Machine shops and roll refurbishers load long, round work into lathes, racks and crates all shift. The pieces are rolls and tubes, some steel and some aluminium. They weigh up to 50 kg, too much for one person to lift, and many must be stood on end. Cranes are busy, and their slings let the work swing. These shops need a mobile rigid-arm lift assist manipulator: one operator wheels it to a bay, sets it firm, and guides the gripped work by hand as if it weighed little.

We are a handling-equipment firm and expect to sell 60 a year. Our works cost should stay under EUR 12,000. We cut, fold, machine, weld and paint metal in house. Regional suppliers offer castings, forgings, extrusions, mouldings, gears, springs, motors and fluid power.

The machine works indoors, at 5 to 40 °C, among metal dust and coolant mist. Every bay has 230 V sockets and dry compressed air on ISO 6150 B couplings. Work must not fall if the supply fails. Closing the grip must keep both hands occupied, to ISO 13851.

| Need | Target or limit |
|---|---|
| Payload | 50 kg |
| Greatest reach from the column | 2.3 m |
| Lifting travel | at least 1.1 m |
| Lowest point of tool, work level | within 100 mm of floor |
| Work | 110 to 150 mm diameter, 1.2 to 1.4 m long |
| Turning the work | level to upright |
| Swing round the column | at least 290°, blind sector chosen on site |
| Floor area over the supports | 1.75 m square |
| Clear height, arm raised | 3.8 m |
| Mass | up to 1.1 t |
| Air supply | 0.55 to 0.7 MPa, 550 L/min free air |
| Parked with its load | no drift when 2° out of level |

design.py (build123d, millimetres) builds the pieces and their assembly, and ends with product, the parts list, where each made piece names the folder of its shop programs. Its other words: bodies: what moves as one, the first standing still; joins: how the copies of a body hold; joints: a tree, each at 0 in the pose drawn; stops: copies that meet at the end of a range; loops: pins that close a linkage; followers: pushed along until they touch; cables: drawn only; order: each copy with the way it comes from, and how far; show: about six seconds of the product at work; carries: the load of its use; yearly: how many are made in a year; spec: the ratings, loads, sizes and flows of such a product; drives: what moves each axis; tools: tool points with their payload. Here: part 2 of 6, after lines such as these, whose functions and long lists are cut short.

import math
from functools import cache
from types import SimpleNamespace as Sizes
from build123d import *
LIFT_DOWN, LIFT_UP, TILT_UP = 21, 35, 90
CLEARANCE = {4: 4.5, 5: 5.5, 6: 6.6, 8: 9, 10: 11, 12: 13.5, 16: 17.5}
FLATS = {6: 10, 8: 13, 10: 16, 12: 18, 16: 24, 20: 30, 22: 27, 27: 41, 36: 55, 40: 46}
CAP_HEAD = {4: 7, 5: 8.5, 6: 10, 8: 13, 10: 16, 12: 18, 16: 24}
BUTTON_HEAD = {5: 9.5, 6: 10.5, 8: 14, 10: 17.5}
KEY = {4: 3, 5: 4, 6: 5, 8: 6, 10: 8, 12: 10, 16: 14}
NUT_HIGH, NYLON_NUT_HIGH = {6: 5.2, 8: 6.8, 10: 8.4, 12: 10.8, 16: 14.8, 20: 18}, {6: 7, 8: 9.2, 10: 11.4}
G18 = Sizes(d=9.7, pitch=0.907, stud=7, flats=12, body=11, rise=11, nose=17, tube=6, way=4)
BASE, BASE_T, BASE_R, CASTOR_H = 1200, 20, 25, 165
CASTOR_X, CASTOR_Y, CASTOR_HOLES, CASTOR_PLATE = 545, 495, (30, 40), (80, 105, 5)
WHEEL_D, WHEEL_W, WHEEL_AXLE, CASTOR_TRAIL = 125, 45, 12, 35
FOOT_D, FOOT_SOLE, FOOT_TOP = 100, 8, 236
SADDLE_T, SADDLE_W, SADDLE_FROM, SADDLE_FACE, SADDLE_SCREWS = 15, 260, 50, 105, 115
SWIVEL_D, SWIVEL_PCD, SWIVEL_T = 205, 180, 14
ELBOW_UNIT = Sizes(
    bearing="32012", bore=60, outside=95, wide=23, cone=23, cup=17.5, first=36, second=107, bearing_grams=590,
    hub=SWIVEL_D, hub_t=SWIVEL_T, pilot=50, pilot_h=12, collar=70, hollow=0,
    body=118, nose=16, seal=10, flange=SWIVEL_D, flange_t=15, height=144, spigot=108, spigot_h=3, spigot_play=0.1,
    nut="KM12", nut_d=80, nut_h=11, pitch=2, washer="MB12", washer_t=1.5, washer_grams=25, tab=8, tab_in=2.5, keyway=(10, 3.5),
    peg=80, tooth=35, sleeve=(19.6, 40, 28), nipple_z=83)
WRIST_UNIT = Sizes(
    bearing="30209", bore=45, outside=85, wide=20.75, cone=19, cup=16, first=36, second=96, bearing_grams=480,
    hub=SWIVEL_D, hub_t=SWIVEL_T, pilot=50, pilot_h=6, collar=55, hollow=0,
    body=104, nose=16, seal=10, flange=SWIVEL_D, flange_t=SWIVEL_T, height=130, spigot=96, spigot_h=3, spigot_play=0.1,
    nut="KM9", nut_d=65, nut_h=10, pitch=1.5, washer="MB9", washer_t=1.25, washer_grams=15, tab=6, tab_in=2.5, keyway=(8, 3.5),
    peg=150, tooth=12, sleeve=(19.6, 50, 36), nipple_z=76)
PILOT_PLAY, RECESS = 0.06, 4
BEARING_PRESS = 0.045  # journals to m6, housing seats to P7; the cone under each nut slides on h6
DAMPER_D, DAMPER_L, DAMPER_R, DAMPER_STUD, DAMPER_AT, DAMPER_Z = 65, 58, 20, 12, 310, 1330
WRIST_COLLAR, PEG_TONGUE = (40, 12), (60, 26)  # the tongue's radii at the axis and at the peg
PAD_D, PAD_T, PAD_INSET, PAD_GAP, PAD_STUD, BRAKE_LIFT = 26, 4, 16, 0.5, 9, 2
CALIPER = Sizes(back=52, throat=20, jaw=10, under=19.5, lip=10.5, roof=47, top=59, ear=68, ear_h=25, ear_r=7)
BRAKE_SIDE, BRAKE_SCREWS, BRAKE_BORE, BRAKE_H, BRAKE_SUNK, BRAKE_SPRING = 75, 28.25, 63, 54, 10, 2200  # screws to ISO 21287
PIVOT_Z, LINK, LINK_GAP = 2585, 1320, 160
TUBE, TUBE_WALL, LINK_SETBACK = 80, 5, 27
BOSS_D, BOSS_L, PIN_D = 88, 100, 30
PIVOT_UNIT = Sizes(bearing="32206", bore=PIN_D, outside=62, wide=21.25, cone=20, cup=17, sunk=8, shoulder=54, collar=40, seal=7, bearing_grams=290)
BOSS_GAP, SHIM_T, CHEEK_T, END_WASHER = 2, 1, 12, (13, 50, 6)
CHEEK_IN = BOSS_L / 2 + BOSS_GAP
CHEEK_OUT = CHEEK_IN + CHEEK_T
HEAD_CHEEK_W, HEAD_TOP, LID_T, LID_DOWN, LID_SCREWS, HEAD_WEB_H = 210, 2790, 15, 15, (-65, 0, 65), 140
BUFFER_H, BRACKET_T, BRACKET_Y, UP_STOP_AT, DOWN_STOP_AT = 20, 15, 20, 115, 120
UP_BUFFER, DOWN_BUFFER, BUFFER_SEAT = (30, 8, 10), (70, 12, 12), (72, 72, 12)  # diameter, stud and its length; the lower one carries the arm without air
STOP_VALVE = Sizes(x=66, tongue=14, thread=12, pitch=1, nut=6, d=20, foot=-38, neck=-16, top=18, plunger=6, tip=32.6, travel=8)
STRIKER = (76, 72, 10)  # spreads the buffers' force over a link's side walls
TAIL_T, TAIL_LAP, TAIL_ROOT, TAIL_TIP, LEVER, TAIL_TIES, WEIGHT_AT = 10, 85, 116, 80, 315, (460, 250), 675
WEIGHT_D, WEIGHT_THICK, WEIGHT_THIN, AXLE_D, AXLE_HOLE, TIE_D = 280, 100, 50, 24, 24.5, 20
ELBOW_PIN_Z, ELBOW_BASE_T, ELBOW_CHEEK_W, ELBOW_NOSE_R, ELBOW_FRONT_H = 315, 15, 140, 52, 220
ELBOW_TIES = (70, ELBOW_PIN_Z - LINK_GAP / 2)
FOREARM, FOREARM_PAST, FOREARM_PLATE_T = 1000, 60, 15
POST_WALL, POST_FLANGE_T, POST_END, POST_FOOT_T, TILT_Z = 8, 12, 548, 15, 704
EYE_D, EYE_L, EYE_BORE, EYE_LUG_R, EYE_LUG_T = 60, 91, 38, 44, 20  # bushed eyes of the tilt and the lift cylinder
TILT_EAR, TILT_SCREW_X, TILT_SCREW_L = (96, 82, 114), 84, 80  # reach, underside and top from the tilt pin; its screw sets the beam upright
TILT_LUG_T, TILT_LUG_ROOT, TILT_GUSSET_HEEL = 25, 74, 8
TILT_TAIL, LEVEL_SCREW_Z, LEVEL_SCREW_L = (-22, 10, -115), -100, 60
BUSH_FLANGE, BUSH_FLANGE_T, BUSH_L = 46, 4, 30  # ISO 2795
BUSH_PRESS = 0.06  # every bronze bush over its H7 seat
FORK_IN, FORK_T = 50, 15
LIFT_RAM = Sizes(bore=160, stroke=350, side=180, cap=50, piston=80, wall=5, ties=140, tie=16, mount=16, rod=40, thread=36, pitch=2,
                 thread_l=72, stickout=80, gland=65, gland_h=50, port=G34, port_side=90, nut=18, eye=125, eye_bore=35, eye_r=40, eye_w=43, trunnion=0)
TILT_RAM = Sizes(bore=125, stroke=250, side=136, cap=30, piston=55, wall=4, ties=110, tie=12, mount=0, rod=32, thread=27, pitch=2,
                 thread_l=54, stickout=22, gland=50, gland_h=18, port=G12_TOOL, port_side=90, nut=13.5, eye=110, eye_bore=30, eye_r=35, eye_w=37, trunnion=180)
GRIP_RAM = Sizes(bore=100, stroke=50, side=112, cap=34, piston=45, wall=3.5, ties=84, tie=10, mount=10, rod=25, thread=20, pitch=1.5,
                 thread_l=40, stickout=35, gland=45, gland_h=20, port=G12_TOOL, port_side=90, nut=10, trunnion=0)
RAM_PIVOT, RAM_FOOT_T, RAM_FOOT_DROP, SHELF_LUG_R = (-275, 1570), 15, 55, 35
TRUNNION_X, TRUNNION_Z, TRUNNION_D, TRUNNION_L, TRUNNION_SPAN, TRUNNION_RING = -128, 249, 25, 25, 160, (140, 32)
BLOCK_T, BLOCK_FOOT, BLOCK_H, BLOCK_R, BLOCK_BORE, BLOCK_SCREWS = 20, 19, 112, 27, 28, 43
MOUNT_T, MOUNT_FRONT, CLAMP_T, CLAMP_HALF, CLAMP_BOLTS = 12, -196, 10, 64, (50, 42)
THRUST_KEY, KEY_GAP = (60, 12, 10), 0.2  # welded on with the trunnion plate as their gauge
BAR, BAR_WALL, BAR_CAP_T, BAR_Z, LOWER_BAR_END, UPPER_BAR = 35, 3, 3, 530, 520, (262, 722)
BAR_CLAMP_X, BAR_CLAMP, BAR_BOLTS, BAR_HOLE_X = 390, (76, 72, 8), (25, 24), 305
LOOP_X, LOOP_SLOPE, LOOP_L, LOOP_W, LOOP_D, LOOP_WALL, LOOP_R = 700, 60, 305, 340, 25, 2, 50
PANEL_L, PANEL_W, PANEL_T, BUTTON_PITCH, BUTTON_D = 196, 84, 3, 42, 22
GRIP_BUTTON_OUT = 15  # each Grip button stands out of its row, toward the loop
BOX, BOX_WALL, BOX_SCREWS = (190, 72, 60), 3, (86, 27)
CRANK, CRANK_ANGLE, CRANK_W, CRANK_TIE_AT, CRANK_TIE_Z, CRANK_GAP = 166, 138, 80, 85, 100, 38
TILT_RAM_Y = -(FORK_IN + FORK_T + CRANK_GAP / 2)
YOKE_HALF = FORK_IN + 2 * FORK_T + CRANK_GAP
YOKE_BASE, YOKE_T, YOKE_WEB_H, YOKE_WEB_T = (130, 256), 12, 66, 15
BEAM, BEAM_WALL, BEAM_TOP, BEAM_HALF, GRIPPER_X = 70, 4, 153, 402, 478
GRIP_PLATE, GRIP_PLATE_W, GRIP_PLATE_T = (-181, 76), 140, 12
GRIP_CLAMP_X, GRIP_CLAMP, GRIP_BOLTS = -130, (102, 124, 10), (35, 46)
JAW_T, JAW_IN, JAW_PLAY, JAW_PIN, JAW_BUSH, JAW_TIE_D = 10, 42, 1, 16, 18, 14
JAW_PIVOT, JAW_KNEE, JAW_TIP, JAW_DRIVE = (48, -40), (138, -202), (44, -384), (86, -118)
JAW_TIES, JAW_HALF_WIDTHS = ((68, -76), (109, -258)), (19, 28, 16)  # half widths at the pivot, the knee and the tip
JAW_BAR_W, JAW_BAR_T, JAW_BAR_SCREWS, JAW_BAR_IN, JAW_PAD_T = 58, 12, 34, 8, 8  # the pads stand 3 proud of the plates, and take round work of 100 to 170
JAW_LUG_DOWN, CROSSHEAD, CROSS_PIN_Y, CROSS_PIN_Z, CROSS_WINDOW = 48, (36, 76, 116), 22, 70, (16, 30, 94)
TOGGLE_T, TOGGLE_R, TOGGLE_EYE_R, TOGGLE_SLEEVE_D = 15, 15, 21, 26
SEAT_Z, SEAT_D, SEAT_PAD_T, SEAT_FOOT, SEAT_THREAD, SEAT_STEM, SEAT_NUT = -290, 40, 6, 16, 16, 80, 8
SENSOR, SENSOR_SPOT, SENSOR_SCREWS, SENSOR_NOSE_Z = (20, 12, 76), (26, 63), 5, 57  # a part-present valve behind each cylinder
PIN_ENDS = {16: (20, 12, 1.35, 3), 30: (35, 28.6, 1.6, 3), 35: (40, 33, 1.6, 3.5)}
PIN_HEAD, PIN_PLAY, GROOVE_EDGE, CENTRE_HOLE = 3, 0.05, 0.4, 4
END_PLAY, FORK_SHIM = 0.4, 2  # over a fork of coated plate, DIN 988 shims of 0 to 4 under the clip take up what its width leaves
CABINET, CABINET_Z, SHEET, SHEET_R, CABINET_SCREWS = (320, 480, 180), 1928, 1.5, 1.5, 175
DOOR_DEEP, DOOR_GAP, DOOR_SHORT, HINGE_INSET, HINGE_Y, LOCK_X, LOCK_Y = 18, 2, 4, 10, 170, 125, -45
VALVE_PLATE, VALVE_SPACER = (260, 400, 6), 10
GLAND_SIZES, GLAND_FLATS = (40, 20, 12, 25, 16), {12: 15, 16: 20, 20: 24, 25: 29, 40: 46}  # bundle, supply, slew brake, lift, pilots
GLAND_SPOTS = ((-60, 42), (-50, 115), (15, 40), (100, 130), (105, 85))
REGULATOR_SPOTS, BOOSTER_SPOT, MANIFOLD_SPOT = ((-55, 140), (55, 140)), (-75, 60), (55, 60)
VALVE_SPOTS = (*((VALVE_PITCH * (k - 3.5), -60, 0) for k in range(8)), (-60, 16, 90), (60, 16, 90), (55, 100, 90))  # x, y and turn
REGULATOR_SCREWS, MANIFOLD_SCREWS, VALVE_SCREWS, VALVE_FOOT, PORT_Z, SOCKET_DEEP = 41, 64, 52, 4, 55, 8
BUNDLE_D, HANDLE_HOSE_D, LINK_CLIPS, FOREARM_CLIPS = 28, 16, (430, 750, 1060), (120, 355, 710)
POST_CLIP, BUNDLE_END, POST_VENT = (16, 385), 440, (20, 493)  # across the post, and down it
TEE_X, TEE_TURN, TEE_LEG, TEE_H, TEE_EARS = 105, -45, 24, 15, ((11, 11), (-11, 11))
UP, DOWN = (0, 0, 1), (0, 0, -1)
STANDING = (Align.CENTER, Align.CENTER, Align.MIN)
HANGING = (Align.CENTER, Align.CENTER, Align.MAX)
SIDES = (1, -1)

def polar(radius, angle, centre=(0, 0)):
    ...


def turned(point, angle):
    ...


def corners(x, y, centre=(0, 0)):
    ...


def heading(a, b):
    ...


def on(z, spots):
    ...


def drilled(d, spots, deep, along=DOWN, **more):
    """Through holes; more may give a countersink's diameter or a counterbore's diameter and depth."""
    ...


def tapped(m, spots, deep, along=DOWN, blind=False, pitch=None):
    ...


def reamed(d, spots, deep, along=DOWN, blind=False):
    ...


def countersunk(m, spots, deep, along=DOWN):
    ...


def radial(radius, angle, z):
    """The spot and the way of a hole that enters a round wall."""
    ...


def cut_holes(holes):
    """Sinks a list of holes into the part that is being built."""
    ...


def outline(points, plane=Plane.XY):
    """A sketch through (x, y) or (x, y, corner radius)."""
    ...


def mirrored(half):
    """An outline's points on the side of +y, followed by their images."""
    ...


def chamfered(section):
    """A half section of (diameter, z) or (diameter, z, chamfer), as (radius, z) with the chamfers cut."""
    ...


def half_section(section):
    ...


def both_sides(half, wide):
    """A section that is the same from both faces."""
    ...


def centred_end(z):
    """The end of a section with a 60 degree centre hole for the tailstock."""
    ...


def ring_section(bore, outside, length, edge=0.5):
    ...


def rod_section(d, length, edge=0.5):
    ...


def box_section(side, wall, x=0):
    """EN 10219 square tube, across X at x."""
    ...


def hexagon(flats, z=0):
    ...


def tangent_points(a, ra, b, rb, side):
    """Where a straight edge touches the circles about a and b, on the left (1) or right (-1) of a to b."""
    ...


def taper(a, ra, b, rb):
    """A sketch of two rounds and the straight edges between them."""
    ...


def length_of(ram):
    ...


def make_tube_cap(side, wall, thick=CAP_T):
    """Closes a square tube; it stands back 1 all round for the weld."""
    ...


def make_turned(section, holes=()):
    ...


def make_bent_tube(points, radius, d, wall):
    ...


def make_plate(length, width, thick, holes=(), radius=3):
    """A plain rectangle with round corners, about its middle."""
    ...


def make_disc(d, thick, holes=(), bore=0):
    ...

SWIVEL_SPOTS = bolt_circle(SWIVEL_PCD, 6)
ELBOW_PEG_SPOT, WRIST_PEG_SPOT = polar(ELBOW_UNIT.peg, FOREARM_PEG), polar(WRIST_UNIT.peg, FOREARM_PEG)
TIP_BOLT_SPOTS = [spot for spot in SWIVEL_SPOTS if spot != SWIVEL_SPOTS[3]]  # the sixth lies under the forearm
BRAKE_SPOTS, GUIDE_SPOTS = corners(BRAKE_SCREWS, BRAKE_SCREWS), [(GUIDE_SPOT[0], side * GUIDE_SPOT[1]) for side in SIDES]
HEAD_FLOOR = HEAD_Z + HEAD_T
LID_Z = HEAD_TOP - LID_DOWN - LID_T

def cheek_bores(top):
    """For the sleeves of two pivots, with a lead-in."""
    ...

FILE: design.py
LID_HOLES = [hole for side in SIDES for hole in tapped(8, [(x, side * CHEEK_IN, LID_T / 2) for x in LID_SCREWS], 16, (0, -side, 0), blind=True)]


def make_head_lid():
    return make_plate(HEAD_CHEEK_W - 10, 2 * CHEEK_IN, LID_T, LID_HOLES, 0)


# Where each stop bracket's edge lies, from its link's pivot, with the link at the end of its travel
UP_STOP = turned((UP_STOP_AT, TUBE / 2 + STRIKER[2] + BUFFER_H), LIFT_UP)
DOWN_STOP = turned((DOWN_STOP_AT, -TUBE / 2 - STRIKER[2] - BUFFER_H - BUFFER_SEAT[2]), -LIFT_DOWN)
UP_STOP_HOLES = tapped(8, [(*UP_STOP, BRACKET_T / 2)], 13, (*polar(1, LIFT_UP + 90), 0), blind=True)
BUFFER_SEAT_HOLES = (tapped(DOWN_BUFFER[1], [(0, 0, BUFFER_SEAT[2])], BUFFER_SEAT[2])
                     + tapped(STOP_VALVE.thread, [(STOP_VALVE.x, 0, BUFFER_SEAT[2])], BUFFER_SEAT[2], pitch=STOP_VALVE.pitch))


def make_stop_bracket(seat, slope, half, root, holes=()):
    front, rear = polar(half, slope, seat), polar(-half, slope, seat)
    with BuildPart() as bracket:
        extrude(outline([rear, front, (min(front[0] + 8, HEAD_CHEEK_W / 2), root), (rear[0] - 35, root)]), BRACKET_T)
        cut_holes(holes)
    return bracket.part


def make_upper_stop_bracket():
    return make_stop_bracket(UP_STOP, LIFT_UP, 18, LID_Z - PIVOT_Z, UP_STOP_HOLES)


def make_lower_stop_bracket():
    return make_stop_bracket(DOWN_STOP, -LIFT_DOWN, 28, HEAD_FLOOR - PIVOT_Z + LINK_GAP)


def make_buffer_seat():
    """Its tongue carries the lower stop valve."""
    (long, wide, thick), tongue = BUFFER_SEAT, STOP_VALVE.tongue
    with BuildPart() as plate:
        extrude(outline(mirrored([(-long / 2, wide / 2, 6), (long / 2, wide / 2, 6), (STOP_VALVE.x + tongue, tongue, 6)])), thick)
        cut_holes(BUFFER_SEAT_HOLES)
    return plate.part


def make_buffer_striker():
    return make_plate(*STRIKER)


LINK_HOLES = tapped(5, [(x, 0, -TUBE / 2) for x in LINK_CLIPS], TUBE_WALL, UP)  # for hose clips; they vent the tube too


def make_link_tube():
    with BuildPart() as tube:
        extrude(box_section(TUBE, TUBE_WALL, LINK_SETBACK), LINK - 2 * LINK_SETBACK)
        with Locations((0, 0, 0), (LINK, 0, 0)):
            Cylinder(BOSS_D / 2, TUBE, rotation=(90, 0, 0), mode=Mode.SUBTRACT)
        cut_holes(LINK_HOLES)
    return tube.part


# The chamfers on the boss take the weld to the tail plates, which is dressed flush.
CUP_SEAT, CUP_DEEP, CONE_BACK = PIVOT_UNIT.outside - BEARING_PRESS, PIVOT_UNIT.sunk + PIVOT_UNIT.wide, BOSS_L / 2 - PIVOT_UNIT.sunk
LINK_BOSS = both_sides([(BOSS_D, 0, 3), (CUP_SEAT, 0, 0.8), (CUP_SEAT, CUP_DEEP), (PIVOT_UNIT.shoulder, CUP_DEEP)], BOSS_L)
# The end bolts clamp sleeves, cones and spacer, so their pull passes the rollers by. The spacer's collar centres it in the boss for the pin.
# It is parted off long, and faced to the gap that is measured between its own two cones at no play: 44 with bearings of nominal width, 44.7 at most.
SPACER_L, SPACER_END, SPACER_END_L, SPACER_COLLAR = 2 * (CONE_BACK - PIVOT_UNIT.cone), 38, 8, PIVOT_UNIT.shoulder - 0.6
BEARING_SPACER = both_sides([(PIN_D + 0.4, 0, 1), (SPACER_END, 0, 0.5), (SPACER_END, SPACER_END_L), (SPACER_COLLAR, SPACER_END_L, 1)], SPACER_L)
PIVOT_END = CHEEK_OUT + SHIM_T
PIVOT_SLEEVE = ring_section(PIN_D + 0.02, PIVOT_UNIT.collar - 0.03, PIVOT_END - CONE_BACK, 1)
PIVOT_PIN_L = 2 * PIVOT_END - 1
PIVOT_PIN = rod_section(PIN_D - 0.02, PIVOT_PIN_L, 1)


def end_threads(m, length, deep):
    return tapped(m, [(0, 0, 0)], deep, UP, blind=True) + tapped(m, [(0, 0, length)], deep, blind=True)


PIVOT_PIN_HOLES = end_threads(12, PIVOT_PIN_L, 25)


def make_link_boss():
    return make_turned(LINK_BOSS)


def make_bearing_spacer():
    return make_turned(BEARING_SPACER)


def make_pivot_sleeve():
    return make_turned(PIVOT_SLEEVE)


def make_end_washer():
    bore, outside, thick = END_WASHER
    return make_disc(outside, thick, bore=bore)


def make_pivot_pin():
    return make_turned(PIVOT_PIN, PIVOT_PIN_HOLES)


TAIL_BORES = reamed(LIFT_RAM.eye_bore, [(-LEVER, 0, TAIL_T)], TAIL_T)
TAIL_HOLES = countersunk(8, [(-x, 0, TAIL_T) for x in TAIL_TIES], TAIL_T)


def make_tail_plate():
    with BuildPart() as plate:
        with BuildSketch():
            add(taper((-WEIGHT_AT, 0), TAIL_TIP / 2, (0, 0), TAIL_ROOT / 2))
            add(taper((0, 0), TAIL_ROOT / 2, (TAIL_LAP - 28, 0), 28))
            Circle(BOSS_D / 2 + 0.2, mode=Mode.SUBTRACT)
        extrude(amount=TAIL_T)
        cut_holes(TAIL_BORES + TAIL_HOLES + drilled(AXLE_HOLE, [(-WEIGHT_AT, 0, TAIL_T)], TAIL_T))
    return plate.part


TAIL_TIE, TAIL_TIE_HOLES = rod_section(TIE_D, TUBE), end_threads(8, TUBE, 18)
CHEEK_TIE, CHEEK_TIE_HOLES = rod_section(TIE_D, 2 * CHEEK_IN), end_threads(8, 2 * CHEEK_IN, 18)
WEIGHT_HALF = TUBE / 2 + TAIL_T + WEIGHT_THICK
AXLE_L = 2 * WEIGHT_HALF - 3
WEIGHT_AXLE, WEIGHT_AXLE_HOLES = rod_section(AXLE_D, AXLE_L, 1), end_threads(12, AXLE_L, 25)


def weight_section(thick):
    return [(AXLE_HOLE, 0), (WEIGHT_D, 0, 4), (WEIGHT_D, thick, 4), (AXLE_HOLE, thick)]


def make_tail_tie():
    return make_turned(TAIL_TIE, TAIL_TIE_HOLES)


def make_cheek_tie():
    return make_turned(CHEEK_TIE, CHEEK_TIE_HOLES)


def make_counterweight_axle():
    return make_turned(WEIGHT_AXLE, WEIGHT_AXLE_HOLES)


def make_middle_counterweight():
    return make_turned(weight_section(TUBE))


def make_thick_counterweight():
    return make_turned(weight_section(WEIGHT_THICK))


def make_thin_counterweight():
    return make_turned(weight_section(WEIGHT_THIN))


def pin_section(d, grip, shim):
    """A headed pin; z = 0 lies under the head."""
    head, groove, wide, beyond = PIN_ENDS[d]
    shank, start = d - PIN_PLAY, grip + shim + END_PLAY
    end = start + wide + beyond
    return [(0, -PIN_HEAD), (head, -PIN_HEAD, 0.5), (head, 0), (shank, 0), (shank, start, GROOVE_EDGE), (groove, start), (groove, start + wide), (shank, start + wide), (shank, end, 1), *(centred_end(end) if grip > 2.5 * d else [(0, end)])]


JAW_OUT = JAW_IN + JAW_T
JAW_LUG_OUT = JAW_OUT + JAW_PLAY + JAW_T
# Each pin's diameter, grip and shim
ROD_PIN, FOOT_PIN = (LIFT_RAM.eye_bore, TUBE + 2 * TAIL_T, FORK_SHIM), (PIN_D, 2 * (FORK_IN + FORK_T), FORK_SHIM)
TILT_PIN, CRANK_PIN = (PIN_D, 2 * YOKE_HALF, FORK_SHIM), (PIN_D, 2 * FORK_T + CRANK_GAP, FORK_SHIM)
JAW_PIVOT_PIN, JAW_DRIVE_PIN, CROSSHEAD_PIN = (JAW_PIN, 2 * JAW_LUG_OUT, FORK_SHIM), (JAW_PIN, 2 * JAW_OUT, FORK_SHIM), (JAW_PIN, CROSSHEAD[0], 0)


def make_cylinder_foot_pin():
    return make_turned(pin_section(*FOOT_PIN))


def make_rod_eye_pin():
    return make_turned(pin_section(*ROD_PIN))


def make_tilt_pin():
    return make_turned(pin_section(*TILT_PIN))


def make_crank_pin():
    return make_turned(pin_section(*CRANK_PIN))


def make_jaw_pivot_pin():
    return make_turned(pin_section(*JAW_PIVOT_PIN))


def make_jaw_drive_pin():
    return make_turned(pin_section(*JAW_DRIVE_PIN))


def make_crosshead_pin():
    return make_turned(pin_section(*CROSSHEAD_PIN))


EYE_SPACER_L = (TUBE - LIFT_RAM.eye_w - 1) / 2
EYE_SPACER = ring_section(LIFT_RAM.eye_bore + 0.4, 45, EYE_SPACER_L)
PIVOT_EYE = ring_section(EYE_BORE, EYE_D, EYE_L, 0.8)


def make_rod_eye_spacer():
    return make_turned(EYE_SPACER)


def make_pivot_eye():
    return make_turned(PIVOT_EYE)


def make_eye_lug(high, root, thick=EYE_LUG_T):
    """Carries a pivot eye high under a plate; root is its width there."""
    with BuildPart() as lug:
        with BuildSketch():
            with BuildLine():
                Polyline((EYE_LUG_R, 0), (root / 2, high), (-root / 2, high), (-EYE_LUG_R, 0))
                ThreePointArc((-EYE_LUG_R, 0), (0, -EYE_LUG_R), (EYE_LUG_R, 0))
            make_face()
            Circle(EYE_D / 2 + 0.2, mode=Mode.SUBTRACT)
        extrude(amount=thick)
    return lug.part


def make_cylinder_lug():
    return make_eye_lug(RAM_FOOT_DROP, 2 * EYE_LUG_R)


LIFT_TIE_SPOTS = corners(LIFT_RAM.ties / 2, LIFT_RAM.ties / 2)


def make_cylinder_foot():
    return make_plate(LIFT_RAM.side, LIFT_RAM.side, RAM_FOOT_T, drilled(CLEARANCE[16], on(RAM_FOOT_T, LIFT_TIE_SPOTS), RAM_FOOT_T), 12)


# ---------------------------------------------------------------- elbow, forearm and post

def seat_plate_holes(thick):
    return drilled(CLEARANCE[10], on(0, SWIVEL_SPOTS), thick, UP)


def make_seat_plate(unit, thick):
    """Closes a swivel's housing, and takes its spigot in a recess."""
    with BuildPart() as plate:
        Cylinder(SWIVEL_D / 2, thick, align=STANDING)
        Cylinder(unit.spigot / 2, RECESS, align=STANDING, mode=Mode.SUBTRACT)
        cut_holes(seat_plate_holes(thick))
    return plate.part


def make_elbow_base():
    return make_seat_plate(ELBOW_UNIT, ELBOW_BASE_T)


def make_post_flange():
    return make_seat_plate(WRIST_UNIT, POST_FLANGE_T)


ELBOW_BORES = cheek_bores(ELBOW_PIN_Z)
ELBOW_CHEEK_HOLES = countersunk(8, [(0, z, CHEEK_T) for z in ELBOW_TIES], CHEEK_T)


def make_elbow_cheek():
    half, waist = ELBOW_CHEEK_W / 2, ELBOW_BASE_T + ELBOW_FRONT_H
    left, right = (tangent_points((side * half, waist), 0, (0, ELBOW_PIN_Z), ELBOW_NOSE_R, -side)[1] for side in (-1, 1))
    with BuildPart() as cheek:
        with BuildSketch():
            with BuildLine():
                Polyline(left, (-half, waist), (-half, ELBOW_BASE_T), (half, ELBOW_BASE_T), (half, waist), right)
                ThreePointArc(right, (0, ELBOW_PIN_Z + ELBOW_NOSE_R), left)
            make_face()
        extrude(amount=CHEEK_T)
        cut_holes(ELBOW_BORES + ELBOW_CHEEK_HOLES)
    return cheek.part


def make_elbow_front_plate():
    return make_plate(2 * CHEEK_IN, ELBOW_FRONT_H, CHEEK_T, radius=0)


FOREARM_HOLES = tapped(5, [(x, 0, -TUBE / 2) for x in FOREARM_CLIPS], TUBE_WALL, UP)


def make_tube(side, wall, start, end, holes=()):
    with BuildPart() as tube:
        extrude(box_section(side, wall, start), end - start)
        cut_holes(holes)
    return tube.part


def make_forearm():
    return make_tube(TUBE, TUBE_WALL, -FOREARM_PAST, FOREARM + FOREARM_PAST, FOREARM_HOLES)


def make_forearm_cap():
    return make_tube_cap(TUBE, TUBE_WALL)


ROOT_PILOT, TIP_PILOT = (reamed(unit.pilot, [(0, 0, FOREARM_PLATE_T)], FOREARM_PLATE_T) for unit in (ELBOW_UNIT, WRIST_UNIT))
ROOT_PLATE_HOLES = (drilled(CLEARANCE[10], on(FOREARM_PLATE_T, SWIVEL_SPOTS[1:]), FOREARM_PLATE_T) + drilled(CLEARANCE[12], on(FOREARM_PLATE_T, [ELBOW_PEG_SPOT]), FOREARM_PLATE_T)
                    + tapped(10, on(FOREARM_PLATE_T, SWIVEL_SPOTS[:1]), FOREARM_PLATE_T))
TIP_PLATE_HOLES = drilled(CLEARANCE[10], on(FOREARM_PLATE_T, TIP_BOLT_SPOTS), FOREARM_PLATE_T) + drilled(CLEARANCE[12], on(FOREARM_PLATE_T, [WRIST_PEG_SPOT]), FOREARM_PLATE_T)


def make_forearm_root_plate():
    return make_disc(SWIVEL_D, FOREARM_PLATE_T, ROOT_PILOT + ROOT_PLATE_HOLES)


def make_forearm_tip_plate():
    with BuildPart() as plate:
        with BuildSketch():
            Circle(SWIVEL_D / 2)
            add(taper((0, 0), PEG_TONGUE[0], WRIST_PEG_SPOT, PEG_TONGUE[1]))
        extrude(amount=FOREARM_PLATE_T)
        cut_holes(TIP_PILOT + TIP_PLATE_HOLES)
    return plate.part


POST_HOLES = tapped(5, [(POST_CLIP[1], -TUBE / 2, POST_CLIP[0])], POST_WALL, (0, 1, 0)) + drilled(6, [(POST_VENT[1], POST_VENT[0], TUBE / 2)], POST_WALL)


def make_post():
    return make_tube(TUBE, POST_WALL, POST_FLANGE_T, POST_END, POST_HOLES)


def make_post_foot():
    return make_tube_cap(TUBE, POST_WALL, POST_FOOT_T)


TILT_LUG_H = TILT_Z - POST_END - POST_FOOT_T
TILT_LUG_HOLES = (tapped(12, [(TILT_SCREW_X, TILT_EAR[2], TILT_LUG_T / 2)], TILT_EAR[2] - TILT_EAR[1], (0, -1, 0))
                  + tapped(12, [(TILT_TAIL[0], LEVEL_SCREW_Z, TILT_LUG_T / 2)], TILT_TAIL[1] - TILT_TAIL[0], (1, 0, 0)))


def make_tilt_lug():
    """With an ear for the upright stop and a tail for the level stop."""
    (reach, low, high), (back, front, tip) = TILT_EAR, TILT_TAIL
    seat = 2 * LEVEL_SCREW_Z - tip
    with BuildPart() as lug:
        add(make_eye_lug(TILT_LUG_H, TILT_LUG_ROOT, TILT_LUG_T))
        extrude(outline([(0, low - 25), (EYE_LUG_R - 5, low - 25), (TILT_SCREW_X - 16, low), (reach, low, 2), (reach, high, 2), (0, high)]), TILT_LUG_T)
        tail = [polar(EYE_LUG_R, 200), (back, seat), (back, tip, 3), (front, tip, 3), (front, seat + 15, 30), polar(EYE_LUG_R, 320), (0, -EYE_LUG_R + 4)]
        extrude(outline(tail), TILT_LUG_T)
        cut_holes(TILT_LUG_HOLES)
    return lug.part


def make_tilt_gusset():
    """Stands on the eye, under the post's foot; both heels are cut off to pass the lug's welds."""
    reach, heel, low = (TILT_LUG_ROOT - TILT_LUG_T) / 2, TILT_GUSSET_HEEL, EYE_D / 2
    with BuildPart() as gusset:
        extrude(outline([(heel, low), (reach, low), (reach, TILT_LUG_H), (heel, TILT_LUG_H), (0, TILT_LUG_H - heel), (0, low + heel)]), TILT_LUG_T)
    return gusset.part


# The trunnion plate's own x is the post's y.
BLOCK_YS = [TILT_RAM_Y + side * (TRUNNION_SPAN + 1 + BLOCK_T) / 2 for side in SIDES]
BLOCK_SCREW_SPOTS = [(y, side * BLOCK_SCREWS) for y in BLOCK_YS for side in SIDES]
MOUNT_HOLES = tapped(10, on(MOUNT_T, corners(*CLAMP_BOLTS)), MOUNT_T) + tapped(10, on(MOUNT_T, BLOCK_SCREW_SPOTS), MOUNT_T)
BLOCK_REACH = -TRUNNION_X - TUBE / 2 - MOUNT_T
BLOCK_BORES = drilled(BLOCK_BORE, [(0, 0, BLOCK_T)], BLOCK_T)
BLOCK_HOLES = drilled(CLEARANCE[10], [(BLOCK_REACH, side * BLOCK_SCREWS, BLOCK_T / 2) for side in SIDES], BLOCK_FOOT, (-1, 0, 0))


def make_trunnion_plate():
    half = BLOCK_H / 2
    with BuildPart() as plate:
        extrude(outline([(MOUNT_FRONT, -half, 5), (CLAMP_HALF, -half, 5), (CLAMP_HALF, half, 5), (MOUNT_FRONT, half, 5)]), MOUNT_T)
        cut_holes(MOUNT_HOLES)
    return plate.part


def make_thrust_key():
    return make_plate(*THRUST_KEY, radius=0)


def make_post_clamp():
    return make_plate(2 * CLAMP_HALF, BLOCK_H, CLAMP_T, drilled(CLEARANCE[10], on(CLAMP_T, corners(*CLAMP_BOLTS)), CLAMP_T), 5)


def make_trunnion_block(spare=0):
    """spare: stock on the sole of its blank."""
    half, foot, sole = BLOCK_H / 2, BLOCK_REACH - BLOCK_FOOT, BLOCK_REACH + spare
    with BuildPart() as block:
        with BuildSketch():
            add(outline([(0, -BLOCK_R), (foot, -BLOCK_R, 4), (foot, -half, 3), (sole, -half), (sole, half), (foot, half, 3), (foot, BLOCK_R, 4), (0, BLOCK_R)]))
            Circle(BLOCK_R)
        extrude(amount=BLOCK_T)
        cut_holes(BLOCK_BORES + BLOCK_HOLES)
    return block.part


# ---------------------------------------------------------------- handle

LOWER_BAR_HOLES = drilled(6, [(TUBE, 0, -BAR / 2)], BAR_WALL, UP)  # vent
UPPER_BAR_HOLES = drilled(9, [(BAR_HOLE_X, BAR / 2, 0)], BAR, (0, -1, 0))
LOOP_PATH = [(0, BAR / 2, 0), (0, LOOP_W / 2, 0), (LOOP_L, LOOP_W / 2, 0), (LOOP_L, -LOOP_W / 2, 0), (0, -LOOP_W / 2, 0), (0, -BAR / 2, 0)]
BUTTON_SPOTS = [(BUTTON_PITCH * (k - 1.5), y) for k, y in enumerate((0, 0, 0, GRIP_BUTTON_OUT))]


def make_lower_handle_bar():
    return make_tube(BAR, BAR_WALL, TUBE / 2, LOWER_BAR_END, LOWER_BAR_HOLES)


def make_upper_handle_bar():
    return make_tube(BAR, BAR_WALL, *UPPER_BAR, UPPER_BAR_HOLES)


def make_bar_cap():
    return make_tube_cap(BAR, BAR_WALL, BAR_CAP_T)


def make_bar_clamp():
    return make_plate(*BAR_CLAMP, drilled(CLEARANCE[8], on(BAR_CLAMP[2], corners(*BAR_BOLTS)), BAR_CLAMP[2]), 5)


def make_handle_loop():
    return make_bent_tube(LOOP_PATH, LOOP_R, LOOP_D, LOOP_WALL)


def make_button_panel():
    holes = drilled(BUTTON_D + 0.4, on(PANEL_T, BUTTON_SPOTS), PANEL_T)  # IEC 60947-5-1 size 22
    return make_plate(PANEL_L, PANEL_W, PANEL_T, holes + drilled(CLEARANCE[5], on(PANEL_T, corners(*BOX_SCREWS)), PANEL_T))


# ---------------------------------------------------------------- beam and grippers

CRANK_END = polar(CRANK, CRANK_ANGLE)
CRANK_TIE_SPOTS = [polar(CRANK_TIE_AT, CRANK_ANGLE), (0, -CRANK_TIE_Z)]
YOKE_Z = BEAM_TOP - YOKE_T
CRANK_BORES = reamed(PIN_D, on(FORK_T, [(0, 0), CRANK_END]), FORK_T)
CRANK_HOLES = drilled(CLEARANCE[8], on(FORK_T, CRANK_TIE_SPOTS), FORK_T)
CRANK_SPACER = ring_section(CLEARANCE[8], TIE_D, CRANK_GAP)


def make_crank_plate():
    half = CRANK_W / 2
    with BuildPart() as plate:
        with BuildSketch():
            add(taper((0, 0), half, CRANK_END, half))
            Rectangle(CRANK_W, YOKE_Z, align=(Align.CENTER, Align.MAX))
        extrude(amount=FORK_T)
        cut_holes(CRANK_BORES + CRANK_HOLES)
    return plate.part


def make_crank_spacer():
    return make_turned(CRANK_SPACER)


def make_yoke_base():
    return make_plate(*YOKE_BASE, YOKE_T, radius=8)


def make_middle_yoke_web():
    return make_plate(2 * FORK_IN, YOKE_WEB_H, YOKE_WEB_T, radius=0)


def make_outer_yoke_web():
    return make_plate(CRANK_GAP, YOKE_WEB_H, YOKE_WEB_T, radius=0)


BEAM_HOLES = tapped(4, [(TEE_X + x, y, BEAM / 2) for x, y in (turned(ear, TEE_TURN) for ear in TEE_EARS)], BEAM_WALL)


def make_beam():
    return make_tube(BEAM, BEAM_WALL, -BEAM_HALF, BEAM_HALF, BEAM_HOLES)


def make_beam_cap():
    return make_tube_cap(BEAM, BEAM_WALL)


GRIP_BOLT_SPOTS, GRIP_TIE_SPOTS = corners(*GRIP_BOLTS, (GRIP_CLAMP_X, 0)), corners(GRIP_RAM.ties / 2, GRIP_RAM.ties / 2)
SENSOR_SCREW_SPOTS = corners(SENSOR_SCREWS, SENSOR_SPOT[1], (SENSOR_SPOT[0], 0))  # one pair for each hand
GRIP_PLATE_HOLES = drilled(CLEARANCE[10], on(GRIP_PLATE_T, GRIP_BOLT_SPOTS + GRIP_TIE_SPOTS), GRIP_PLATE_T) + drilled(CLEARANCE[4], on(GRIP_PLATE_T, SENSOR_SCREW_SPOTS), GRIP_PLATE_T)


def make_gripper_plate():
    (inner, outer), half = GRIP_PLATE, GRIP_PLATE_W / 2
    with BuildPart() as plate:
        extrude(outline([(inner, -half, 6), (outer, -half, 6), (outer, half, 6), (inner, half, 6)]), GRIP_PLATE_T)
        Cylinder(GRIP_RAM.gland / 2 + 0.3, GRIP_PLATE_T, align=STANDING, mode=Mode.SUBTRACT)
        cut_holes(GRIP_PLATE_HOLES)
    return plate.part


def make_gripper_clamp():
    return make_plate(*GRIP_CLAMP, drilled(CLEARANCE[10], on(GRIP_CLAMP[2], corners(*GRIP_BOLTS)), GRIP_CLAMP[2]), 6)


GRIPPER_LUG_HOLES = reamed(JAW_PIN, [(side * JAW_PIVOT[0], JAW_PIVOT[1], JAW_T) for side in SIDES], JAW_T)


def make_gripper_lug():
    half, top = GRIP_PLATE_W / 2 - 2, -GRIP_PLATE_T
    with BuildPart() as lug:
        extrude(outline([(-half, top), (-half, top - JAW_LUG_DOWN, 20), (half, top - JAW_LUG_DOWN, 20), (half, top)]), JAW_T)
        cut_holes(GRIPPER_LUG_HOLES)
    return lug.part


JAW_SLOPE = heading(JAW_TIP, JAW_KNEE)
JAW_BAR_FOOT = polar(JAW_BAR_IN, JAW_SLOPE + 90, JAW_TIP)
JAW_BAR_SPOTS = [JAW_BAR_FOOT, polar(JAW_BAR_SCREWS, JAW_SLOPE, JAW_BAR_FOOT)]

JAW_HOLES = (reamed(JAW_BUSH, on(JAW_T, [JAW_PIVOT]), JAW_T) + reamed(JAW_PIN, on(JAW_T, [JAW_DRIVE]), JAW_T)
             + drilled(CLEARANCE[6], on(JAW_T, [*JAW_TIES, *JAW_BAR_SPOTS]), JAW_T))
JAW_TIE, JAW_TIE_HOLES = rod_section(JAW_TIE_D, 2 * JAW_IN), end_threads(6, 2 * JAW_IN, 13)
JAW_BAR_HOLES = [hole for side in SIDES for hole in tapped(6, [(side * JAW_IN, k * JAW_BAR_SCREWS / 2, JAW_BAR_T / 2) for k in SIDES], 13, (-side, 0, 0), blind=True)]


def make_jaw_plate():
    pivot, knee, tip = JAW_HALF_WIDTHS
    upper, lower = heading(JAW_PIVOT, JAW_KNEE), heading(JAW_KNEE, JAW_TIP)
    mitre = knee / math.cos(math.radians((upper - lower) / 2))
    outer, inner = (polar(side * mitre, (upper + lower) / 2 + 90, JAW_KNEE) for side in SIDES)
    top_out, top_in = (tangent_points(JAW_PIVOT, pivot, corner, 0, side)[0] for corner, side in ((outer, 1), (inner, -1)))
    tip_out, tip_in = (tangent_points(corner, 0, JAW_TIP, tip, side)[1] for corner, side in ((outer, 1), (inner, -1)))
    with BuildPart() as plate:
        with BuildSketch() as side_view:
            with BuildLine():
                Polyline(top_in, inner, tip_in)
                ThreePointArc(tip_in, polar(tip, lower, JAW_TIP), tip_out)
                Polyline(tip_out, outer, top_out)
                ThreePointArc(top_out, polar(-pivot, upper, JAW_PIVOT), top_in)
            make_face()
            fillet([side_view.vertices().sort_by_distance((*corner, 0))[0] for corner in (outer, inner)], 15)
        extrude(amount=JAW_T, dir=UP)
        cut_holes(JAW_HOLES)
    return plate.part


def make_jaw_tie():
    return make_turned(JAW_TIE, JAW_TIE_HOLES)


def make_jaw_bar():
    return make_plate(2 * JAW_IN, JAW_BAR_W, JAW_BAR_T, JAW_BAR_HOLES, 0)


def make_jaw_pad():
    return make_plate(2 * JAW_IN - 4, JAW_BAR_W - 4, JAW_PAD_T)


# The jaws are drawn shut, with the piston 1 short of its cap.
GRIP_TRAVEL = GRIP_RAM.stroke - 2
CROSSHEAD_Z = -(GRIP_RAM.stickout + GRIP_RAM.stroke - 1 + GRIP_RAM.nut)
TOGGLE_FOOT = (CROSS_PIN_Y, CROSSHEAD_Z - CROSS_PIN_Z)
TOGGLE = math.dist(TOGGLE_FOOT, JAW_DRIVE)
TOGGLE_HOLES = reamed(JAW_BUSH, [(0, 0, TOGGLE_T)], TOGGLE_T)
# The sleeve is welded through the link, and bears on the drive pin close to each jaw plate.
TOGGLE_SLEEVE_L = 2 * JAW_IN - 1
TOGGLE_SLEEVE, TOGGLE_SLEEVE_HOLES = rod_section(TOGGLE_SLEEVE_D, TOGGLE_SLEEVE_L), reamed(JAW_BUSH, [(0, 0, TOGGLE_SLEEVE_L)], TOGGLE_SLEEVE_L)
CROSSHEAD_OUTLINE = [(-18, 0), (-CROSSHEAD[1] / 2, -30), (-CROSSHEAD[1] / 2, -CROSS_WINDOW[2], 12), (-16, -CROSSHEAD[2]), (16, -CROSSHEAD[2]), (CROSSHEAD[1] / 2, -CROSS_WINDOW[2], 12), (CROSSHEAD[1] / 2, -30), (18, 0)]
CROSSHEAD_PINS = reamed(JAW_PIN, [(side * CROSS_PIN_Y, -CROSS_PIN_Z, CROSSHEAD[0]) for side in SIDES], CROSSHEAD[0])
CROSSHEAD_THREADS = (tapped(GRIP_RAM.thread, [(0, 0, CROSSHEAD[0] / 2)], CROSS_WINDOW[1] + CROSS_WINDOW[0] / 2, (0, -1, 0), pitch=GRIP_RAM.pitch)
                     + tapped(SEAT_THREAD, [(0, -CROSSHEAD[2], CROSSHEAD[0] / 2)], CROSSHEAD[2] - CROSS_WINDOW[2] + CROSS_WINDOW[0] / 2, (0, 1, 0)))


def make_toggle_link():
    with BuildPart() as link:
        extrude(taper((0, 0), TOGGLE_R, (TOGGLE, 0), TOGGLE_EYE_R), TOGGLE_T)
        cut_holes(TOGGLE_HOLES + drilled(TOGGLE_SLEEVE_D + 0.3, [(TOGGLE, 0, TOGGLE_T)], TOGGLE_T))
    return link.part


def make_toggle_sleeve():
    return make_turned(TOGGLE_SLEEVE, TOGGLE_SLEEVE_HOLES)


def make_crosshead():
    (thick, wide, _), (gap, top, bottom) = CROSSHEAD, CROSS_WINDOW
    with BuildPart() as crosshead:
        extrude(outline(CROSSHEAD_OUTLINE), thick)
        with BuildSketch(Plane.YZ):
            with Locations((-(top + bottom) / 2, thick / 2)):
                SlotOverall(bottom - top, gap)
        extrude(amount=wide / 2, both=True, mode=Mode.SUBTRACT)
        cut_holes(CROSSHEAD_PINS + CROSSHEAD_THREADS)
    return crosshead.part


# ---------------------------------------------------------------- cabinet

CABINET_SPOTS = corners(SADDLE_SCREWS, CABINET_SCREWS)
DOOR = (CABINET[0], CABINET[1] - DOOR_SHORT, DOOR_DEEP)
DOOR_FACE = CABINET[2] + DOOR_GAP + DOOR_DEEP
CORNER_GAP = 0.5
CABINET_HOLES = drilled(CLEARANCE[8], on(SHEET, CABINET_SPOTS), SHEET)
GLAND_HOLES = [hole for m, (x, z) in zip(GLAND_SIZES, GLAND_SPOTS) for hole in drilled(m + 0.5, [(x, -CABINET[1] / 2, z)], SHEET, (0, 1, 0))]
DOOR_HOLES = drilled(22.5, [(-LOCK_X, LOCK_Y, SHEET)], SHEET)
VALVE_SCREW_SPOTS = ([(x + side * REGULATOR_SCREWS, y) for x, y in (*REGULATOR_SPOTS, BOOSTER_SPOT) for side in SIDES]
                     + [(MANIFOLD_SPOT[0] + side * MANIFOLD_SCREWS, MANIFOLD_SPOT[1]) for side in SIDES] + [polar(side * VALVE_SCREWS, turn + 90, (x, y)) for x, y, turn in VALVE_SPOTS for side in SIDES])
VALVE_PLATE_HOLES = tapped(5, on(VALVE_PLATE[2], VALVE_SCREW_SPOTS), VALVE_PLATE[2])
KEEPER = (26, 40, 4)


def make_tray(size, holes):
    """A folded box, open toward +z; its long sides cover the ends of the short ones."""
    wide, high, deep = size
    bend = SHEET + SHEET_R
    with BuildPart() as tray:
        for plane, across, bent, upright in ((Plane.XZ, wide, high - 2 * bend, high), (Plane.YZ, high, wide - 2 * bend, wide - 2 * (SHEET + CORNER_GAP))):
            a, b = across / 2, across / 2 - SHEET
            channel = [(-a, deep), (-a, 0, bend), (a, 0, bend), (a, deep), (b, deep), (b, SHEET, SHEET_R), (-b, SHEET, SHEET_R), (-b, deep)]
            extrude(outline(channel, plane), bent / 2, both=True)
            for side in SIDES:
                extrude(outline([(side * a, bend + 1), (side * a, deep), (side * b, deep), (side * b, bend + 1)], plane), upright / 2, both=True)
        cut_holes(holes)
    return tray.part


def make_cabinet():
    return make_tray(CABINET, CABINET_HOLES + GLAND_HOLES)


def make_cabinet_door():
    return make_tray(DOOR, DOOR_HOLES)


def make_lock_keeper():
    return make_plate(*KEEPER, radius=0)


def make_valve_plate():
    return make_plate(*VALVE_PLATE, VALVE_PLATE_HOLES + drilled(CLEARANCE[8], on(VALVE_PLATE[2], CABINET_SPOTS), VALVE_PLATE[2]), 6)


# ---------------------------------------------------------------- bought: fasteners

def shank(m, length):
    return [(0, -length), (m, -length, 0.6), (m, 0)]


def make_socket_screw(section, key, top, deep):
    with BuildPart() as screw:
        revolve(half_section(section), Axis.Z)
        extrude(hexagon(key, top), -deep, mode=Mode.SUBTRACT)
    return screw.part


def make_cap_screw(m, length):
    return make_socket_screw([*shank(m, length), (CAP_HEAD[m], 0), (CAP_HEAD[m], m, m / 12), (0, m)], KEY[m], m, 0.55 * m)


def make_button_screw(m, length):
    d, high = BUTTON_HEAD[m], 0.55 * m
    return make_socket_screw([*shank(m, length), (d, 0), (d, 0.15 * high), (0.85 * d, 0.55 * high), (0.5 * d, high), (0, high)], 0.6 * m, high, 0.3 * m)


def make_countersunk_screw(m, length):
    return make_socket_screw([*shank(m, length)[:2], (m, -0.62 * m), (2.24 * m, 0), (0, 0)], 0.6 * m, 0, 0.4 * m)


def make_hex_bolt(m, length):
    with BuildPart() as bolt:
        revolve(half_section([*shank(m, length), (0, 0)]), Axis.Z)
        extrude(hexagon(FLATS[m]), 0.63 * m)
    return bolt.part


def make_nut(m, high=None, flats=None):
    with BuildPart() as nut:
        extrude(hexagon(flats or FLATS[m]), high or NUT_HIGH[m])
        Hole(m / 2)
    return nut.part


def make_nylon_nut(m):
    with BuildPart() as nut:
        extrude(hexagon(FLATS[m]), NUT_HIGH[m])
        Cylinder(0.45 * FLATS[m], NYLON_NUT_HIGH[m], align=STANDING)
        Hole(m / 2)
    return nut.part


def make_stud(m, length):
    return make_turned([*shank(m, length)[:2], (m, 0, 0.6), (0, 0)])


def make_ring(bore, outside, high):
    return make_disc(outside, high, bore=bore)


def make_spring_pin(d, length):
    """ISO 8752, drawn as it sits, sprung to 0.08 over its hole."""
    with BuildPart() as pin:
        revolve(half_section([(0.6 * d, 0), (d + 0.08, 0, 1), (d + 0.08, length, 1), (0.6 * d, length)]), Axis.Z)
        Box(d, 1, length, align=(Align.MIN, Align.CENTER, Align.MIN), mode=Mode.SUBTRACT)
    return pin.part


def make_circlip(d):
    """DIN 6799 E-clip on the 16 pins, DIN 471 circlip on the larger ones."""
    groove, thick = PIN_ENDS[d][1], 1.3 if d == JAW_PIN else 1.5
    with BuildPart() as clip:
        with BuildSketch():
            Circle(11.5 if d == JAW_PIN else groove / 2 + 3.8)
            Circle(groove / 2, mode=Mode.SUBTRACT)
            Rectangle(d, 10.5 if d == JAW_PIN else 4, align=(Align.MIN, Align.CENTER), mode=Mode.SUBTRACT)
        extrude(amount=thick)
    return clip.part


# ---------------------------------------------------------------- bought: bearings, seals, buffers

def raceway(unit, z):
    """Diameter of the cup's raceway, z from the cone's back face."""
    return unit.outside - 6 - 0.5 * (z - unit.wide + unit.cup)


def make_cone(unit):
    """The inner ring with its rollers; its back face lies at z = 0."""
    front, back = unit.wide - unit.cup, unit.cone
    return make_turned([(unit.bore, 0, 1), (raceway(unit, front) - 8, 0), (raceway(unit, front) - 0.1, front), (raceway(unit, back) - 0.1, back), (unit.bore, back, 1)])


def make_cup(unit):
    front = unit.wide - unit.cup
    return make_turned([(raceway(unit, front), front), (unit.outside, front), (unit.outside, unit.wide, 1), (raceway(unit, unit.wide), unit.wide)])


def make_lip_seal(unit):
    d, outside, wide = unit.collar, unit.outside, unit.seal
    return make_turned([(d + 2, 0), (outside, 0), (outside, wide, 0.5), (outside - 5, wide), (outside - 5, 2), (d + 6, 2), (d + 6, wide - 2), (d + 2, wide - 2), (d, wide - 4), (d + 2, wide - 6)])


def make_lock_nut(unit):
    with BuildPart() as nut:
        revolve(half_section([(unit.bore, 0), (unit.nut_d - 8, 0), (unit.nut_d, 2.5), (unit.nut_d, unit.nut_h), (unit.bore, unit.nut_h)]), Axis.Z)
        with PolarLocations(unit.nut_d / 2, 4):
            Box(6, unit.tab, unit.nut_h, align=STANDING, mode=Mode.SUBTRACT)
    return nut.part


def make_tab_washer(unit):
    with BuildPart() as washer:
        with BuildSketch():
            Circle(unit.nut_d / 2 - 3)
            with PolarLocations(unit.nut_d / 2 - 3, 13):
                Rectangle(7, unit.tab - 1)
            Circle(unit.bore / 2 + 0.1, mode=Mode.SUBTRACT)
            with Locations((unit.bore / 2, 0)):
                Rectangle(2 * unit.tab_in, unit.tab)
        extrude(amount=unit.washer_t)
    return washer.part


def make_bush(bore, seat, length):
    return make_turned(ring_section(bore, seat + BUSH_PRESS, length, 0.3))


def make_flanged_bush():
    """Its flange stands on z = 0."""
    t = BUSH_FLANGE_T
    return make_turned([(PIN_D, t - BUSH_L), (EYE_BORE + BUSH_PRESS, t - BUSH_L, 0.8), (EYE_BORE + BUSH_PRESS, 0), (BUSH_FLANGE, 0), (BUSH_FLANGE, t), (PIN_D, t, 0.5)])


def make_buffer(d, m, stud):
    return make_turned([*shank(m, stud), (d, 0), (d, BUFFER_H, 2), (0, BUFFER_H)])


def make_damper():
    with BuildPart() as damper:
        stud = chamfered([*shank(12, DAMPER_STUD), (DAMPER_D, 0)])
        revolve(outline([*stud, (DAMPER_D / 2, DAMPER_L, DAMPER_R), (0, DAMPER_L)], Plane.XZ), Axis.Z)
    return damper.part


def make_grease_nipple():
    with BuildPart() as nipple:
        revolve(half_section([*shank(6, 5.5), (6, 3), (4.5, 4), (4.5, 6), (6.5, 7.5), (6.5, 9), (4, 10.5), (0, 10.5)]), Axis.Z)
        extrude(hexagon(7), 3)
    return nipple.part


# ---------------------------------------------------------------- bought: feet and castors

def make_levelling_foot():
    with BuildPart() as foot:
        revolve(half_section([(0, FOOT_SOLE), (FOOT_D, FOOT_SOLE), (FOOT_D, 14), (FOOT_D - 25, 22), (34, 30), (20, 36), (20, FOOT_TOP, 1.5), (0, FOOT_TOP)]), Axis.Z)
        extrude(hexagon(24, 42), 16)
    return foot.part


SEAT_TOP = SEAT_PAD_T + SEAT_FOOT + SEAT_STEM


def make_work_seat():
    """z = 0 lies on the face of its pad."""
    neck = SEAT_PAD_T + SEAT_FOOT
    with BuildPart() as spindle:
        revolve(half_section([(0, SEAT_PAD_T), (SEAT_D, SEAT_PAD_T), (SEAT_D, SEAT_PAD_T + 4), (SEAT_THREAD, SEAT_PAD_T + 8), (SEAT_THREAD, SEAT_TOP, 1.5), (0, SEAT_TOP)]), Axis.Z)
        extrude(hexagon(FLATS[12], neck), 5 - SEAT_FOOT)
    return spindle.part


AXLE_Z, FORK_GAP = WHEEL_D / 2 - CASTOR_H, WHEEL_W / 2 + 2  # from the castor's top


def add_castor_plate():
    Box(*CASTOR_PLATE, align=HANGING)
    cut_holes(drilled(CLEARANCE[10], on(0, corners(*CASTOR_HOLES)), CASTOR_PLATE[2]))


def add_castor_fork(top, trail):
    for side in SIDES:
        leg = outline([(-27, top), (trail - 17, AXLE_Z - 16, 12), (trail + 17, AXLE_Z - 16, 12), (27, top)], Plane.YZ.offset(side * (FORK_GAP + 2.5)))
        extrude(leg, 2.5, both=True)
    with Locations(Plane.YZ * Pos(trail, AXLE_Z)):
        Cylinder(WHEEL_AXLE / 2, 2 * FORK_GAP + 12)
        with Locations((0, 0, FORK_GAP + 8), (0, 0, -FORK_GAP - 8)):
            Cylinder(9, 6)


def make_fixed_castor():
    with BuildPart() as castor:
        add_castor_plate()
        add_castor_fork(-CASTOR_PLATE[2], 0)
    return castor.part


def make_castor_plate():
    with BuildPart() as plate:
        add_castor_plate()
        revolve(half_section([(0, -5), (70, -5), (70, -16), (20, -16), (20, -24), (34, -24), (34, -28), (0, -28)]), Axis.Z)
    return plate.part


def make_castor_fork():
    with BuildPart() as fork:
        revolve(half_section([(20.1, -16.1), (80, -16.1), (80, -23.9), (20.1, -23.9)]), Axis.Z)
        add_castor_fork(-23.9, CASTOR_TRAIL)
    return fork.part


def make_castor_wheel():
    hub, half = FORK_GAP - 0.3, WHEEL_W / 2
    side = [(WHEEL_AXLE + 0.1, hub), (32, hub), (36, 12), (88, 12), (94, half), (WHEEL_D - 14, half), (WHEEL_D - 3, half - 7), (WHEEL_D, 7)]
    return make_turned([*((d, -z) for d, z in side), *side[::-1]])


# ---------------------------------------------------------------- bought: air cylinders; z runs from the rear face toward the rod

def ram_ports(ram):
    return [hole for z in (ram.cap / 2, length_of(ram) - ram.cap / 2) for hole in tapped(ram.port.d, deep=ram.port.stud + 3, pitch=ram.port.pitch, **radial(ram.side / 2, ram.port_side, z))]


def ram_mounts(ram):
    spots = corners(ram.ties / 2, ram.ties / 2)
    return tapped(ram.mount, on(0, spots), 24, UP) + tapped(ram.mount, on(length_of(ram), spots), 24) if ram.mount else []


def make_ram_caps(ram):
    """Both end caps with their tie rods, and the trunnion ring if there is one."""
    length = length_of(ram)
    with BuildPart() as caps:
        with BuildSketch(Plane.XY, Plane.XY.offset(length - ram.cap)):
            RectangleRounded(ram.side, ram.side, ram.side / 10)
        extrude(amount=ram.cap)
        with GridLocations(ram.ties, ram.ties, 2, 2):
            Cylinder(ram.tie / 2, length, align=STANDING)
        with Locations((0, 0, length)):
            Cylinder(ram.gland / 2, ram.gland_h, align=STANDING)
        if ram.trunnion:
            with BuildSketch(Plane.XY.offset(ram.trunnion)):
                RectangleRounded(TRUNNION_RING[0], TRUNNION_SPAN, 14)
                Circle(ram.bore / 2 + ram.wall + 0.2, mode=Mode.SUBTRACT)
            extrude(amount=TRUNNION_RING[1] / 2, both=True)
            for side in SIDES:
                with Locations(Plane((0, side * TRUNNION_SPAN / 2, ram.trunnion), z_dir=(0, side, 0))):
                    Cylinder((TRUNNION_D - PIN_PLAY) / 2, TRUNNION_L, align=STANDING)
        cut_holes(drilled(ram.rod + 0.1, [(0, 0, length + ram.gland_h)], ram.gland_h + ram.cap) + ram_ports(ram) + ram_mounts(ram))
    return caps.part


def make_ram_barrel(ram):
    return make_ring(ram.bore, ram.bore + 2 * ram.wall, ram.piston + ram.stroke)


def rod_shoulder(ram):
    """From the piston's rear face."""
    return length_of(ram) - ram.cap + ram.stickout


def make_ram_rod(ram):
    piston, shoulder = ram.bore - 0.1, rod_shoulder(ram)
    end = shoulder + ram.thread_l
    return make_turned([(0, 0), (piston, 0, 1), (piston, ram.piston, 1), (ram.rod, ram.piston), (ram.rod, shoulder), (ram.thread, shoulder), (ram.thread, end, 1.5), (0, end)])


def eye_thread(ram):
    return tapped(ram.thread, [(0, 0, 0)], ram.thread_l - ram.nut + 4, UP, pitch=ram.pitch)


def make_rod_eye(ram):
    """ISO 8139 rod end; its pin lies along y."""
    with BuildPart() as eye:
        revolve(half_section([(0, 0), (1.5 * ram.thread, 0, 1), (1.5 * ram.thread, 20), (ram.eye_w - 2, 30) if ram is TILT_RAM else (46, 30), (ram.eye_w - 2, ram.eye - ram.eye_r - 6), (24, ram.eye - 22), (0, ram.eye - 22)]), Axis.Z)
        with Locations(Plane.XZ * Pos(0, ram.eye)):
            Cylinder(ram.eye_r, 0.7 * ram.eye_w)
            Cylinder(ram.eye_bore / 2 + 5, ram.eye_w)
            Cylinder(ram.eye_bore / 2, ram.eye_w, mode=Mode.SUBTRACT)
        cut_holes(eye_thread(ram))
    return eye.part


# Brake cylinders: a spring pushes the lined plunger down and air lifts it; z = 0 is the disc's face, and they are drawn released.
BRAKE_PISTON = (CALIPER.top + 20, CALIPER.top + 32)
BRAKE_PORT = tapped(G18.d, [(BRAKE_SIDE / 2, 0, CALIPER.top + 9)], G18.stud + 1, (-1, 0, 0), pitch=G18.pitch)


def make_brake_cylinder():
    with BuildPart() as cylinder:
        with BuildSketch(Plane.XY.offset(CALIPER.top)):
            RectangleRounded(BRAKE_SIDE, BRAKE_SIDE, 5)
        extrude(amount=BRAKE_H)
        low, high = BRAKE_PISTON
        revolve(half_section([(0, 0), (PAD_D + 0.1, 0), (PAD_D + 0.1, low - 4), (BRAKE_BORE, low - 4), (BRAKE_BORE, high), (0, high)]), Axis.Z, mode=Mode.SUBTRACT)
        cut_holes(drilled(CLEARANCE[6], on(CALIPER.top + BRAKE_H, BRAKE_SPOTS), BRAKE_H, counterbore=(11, BRAKE_SUNK)) + BRAKE_PORT)
    return cylinder.part
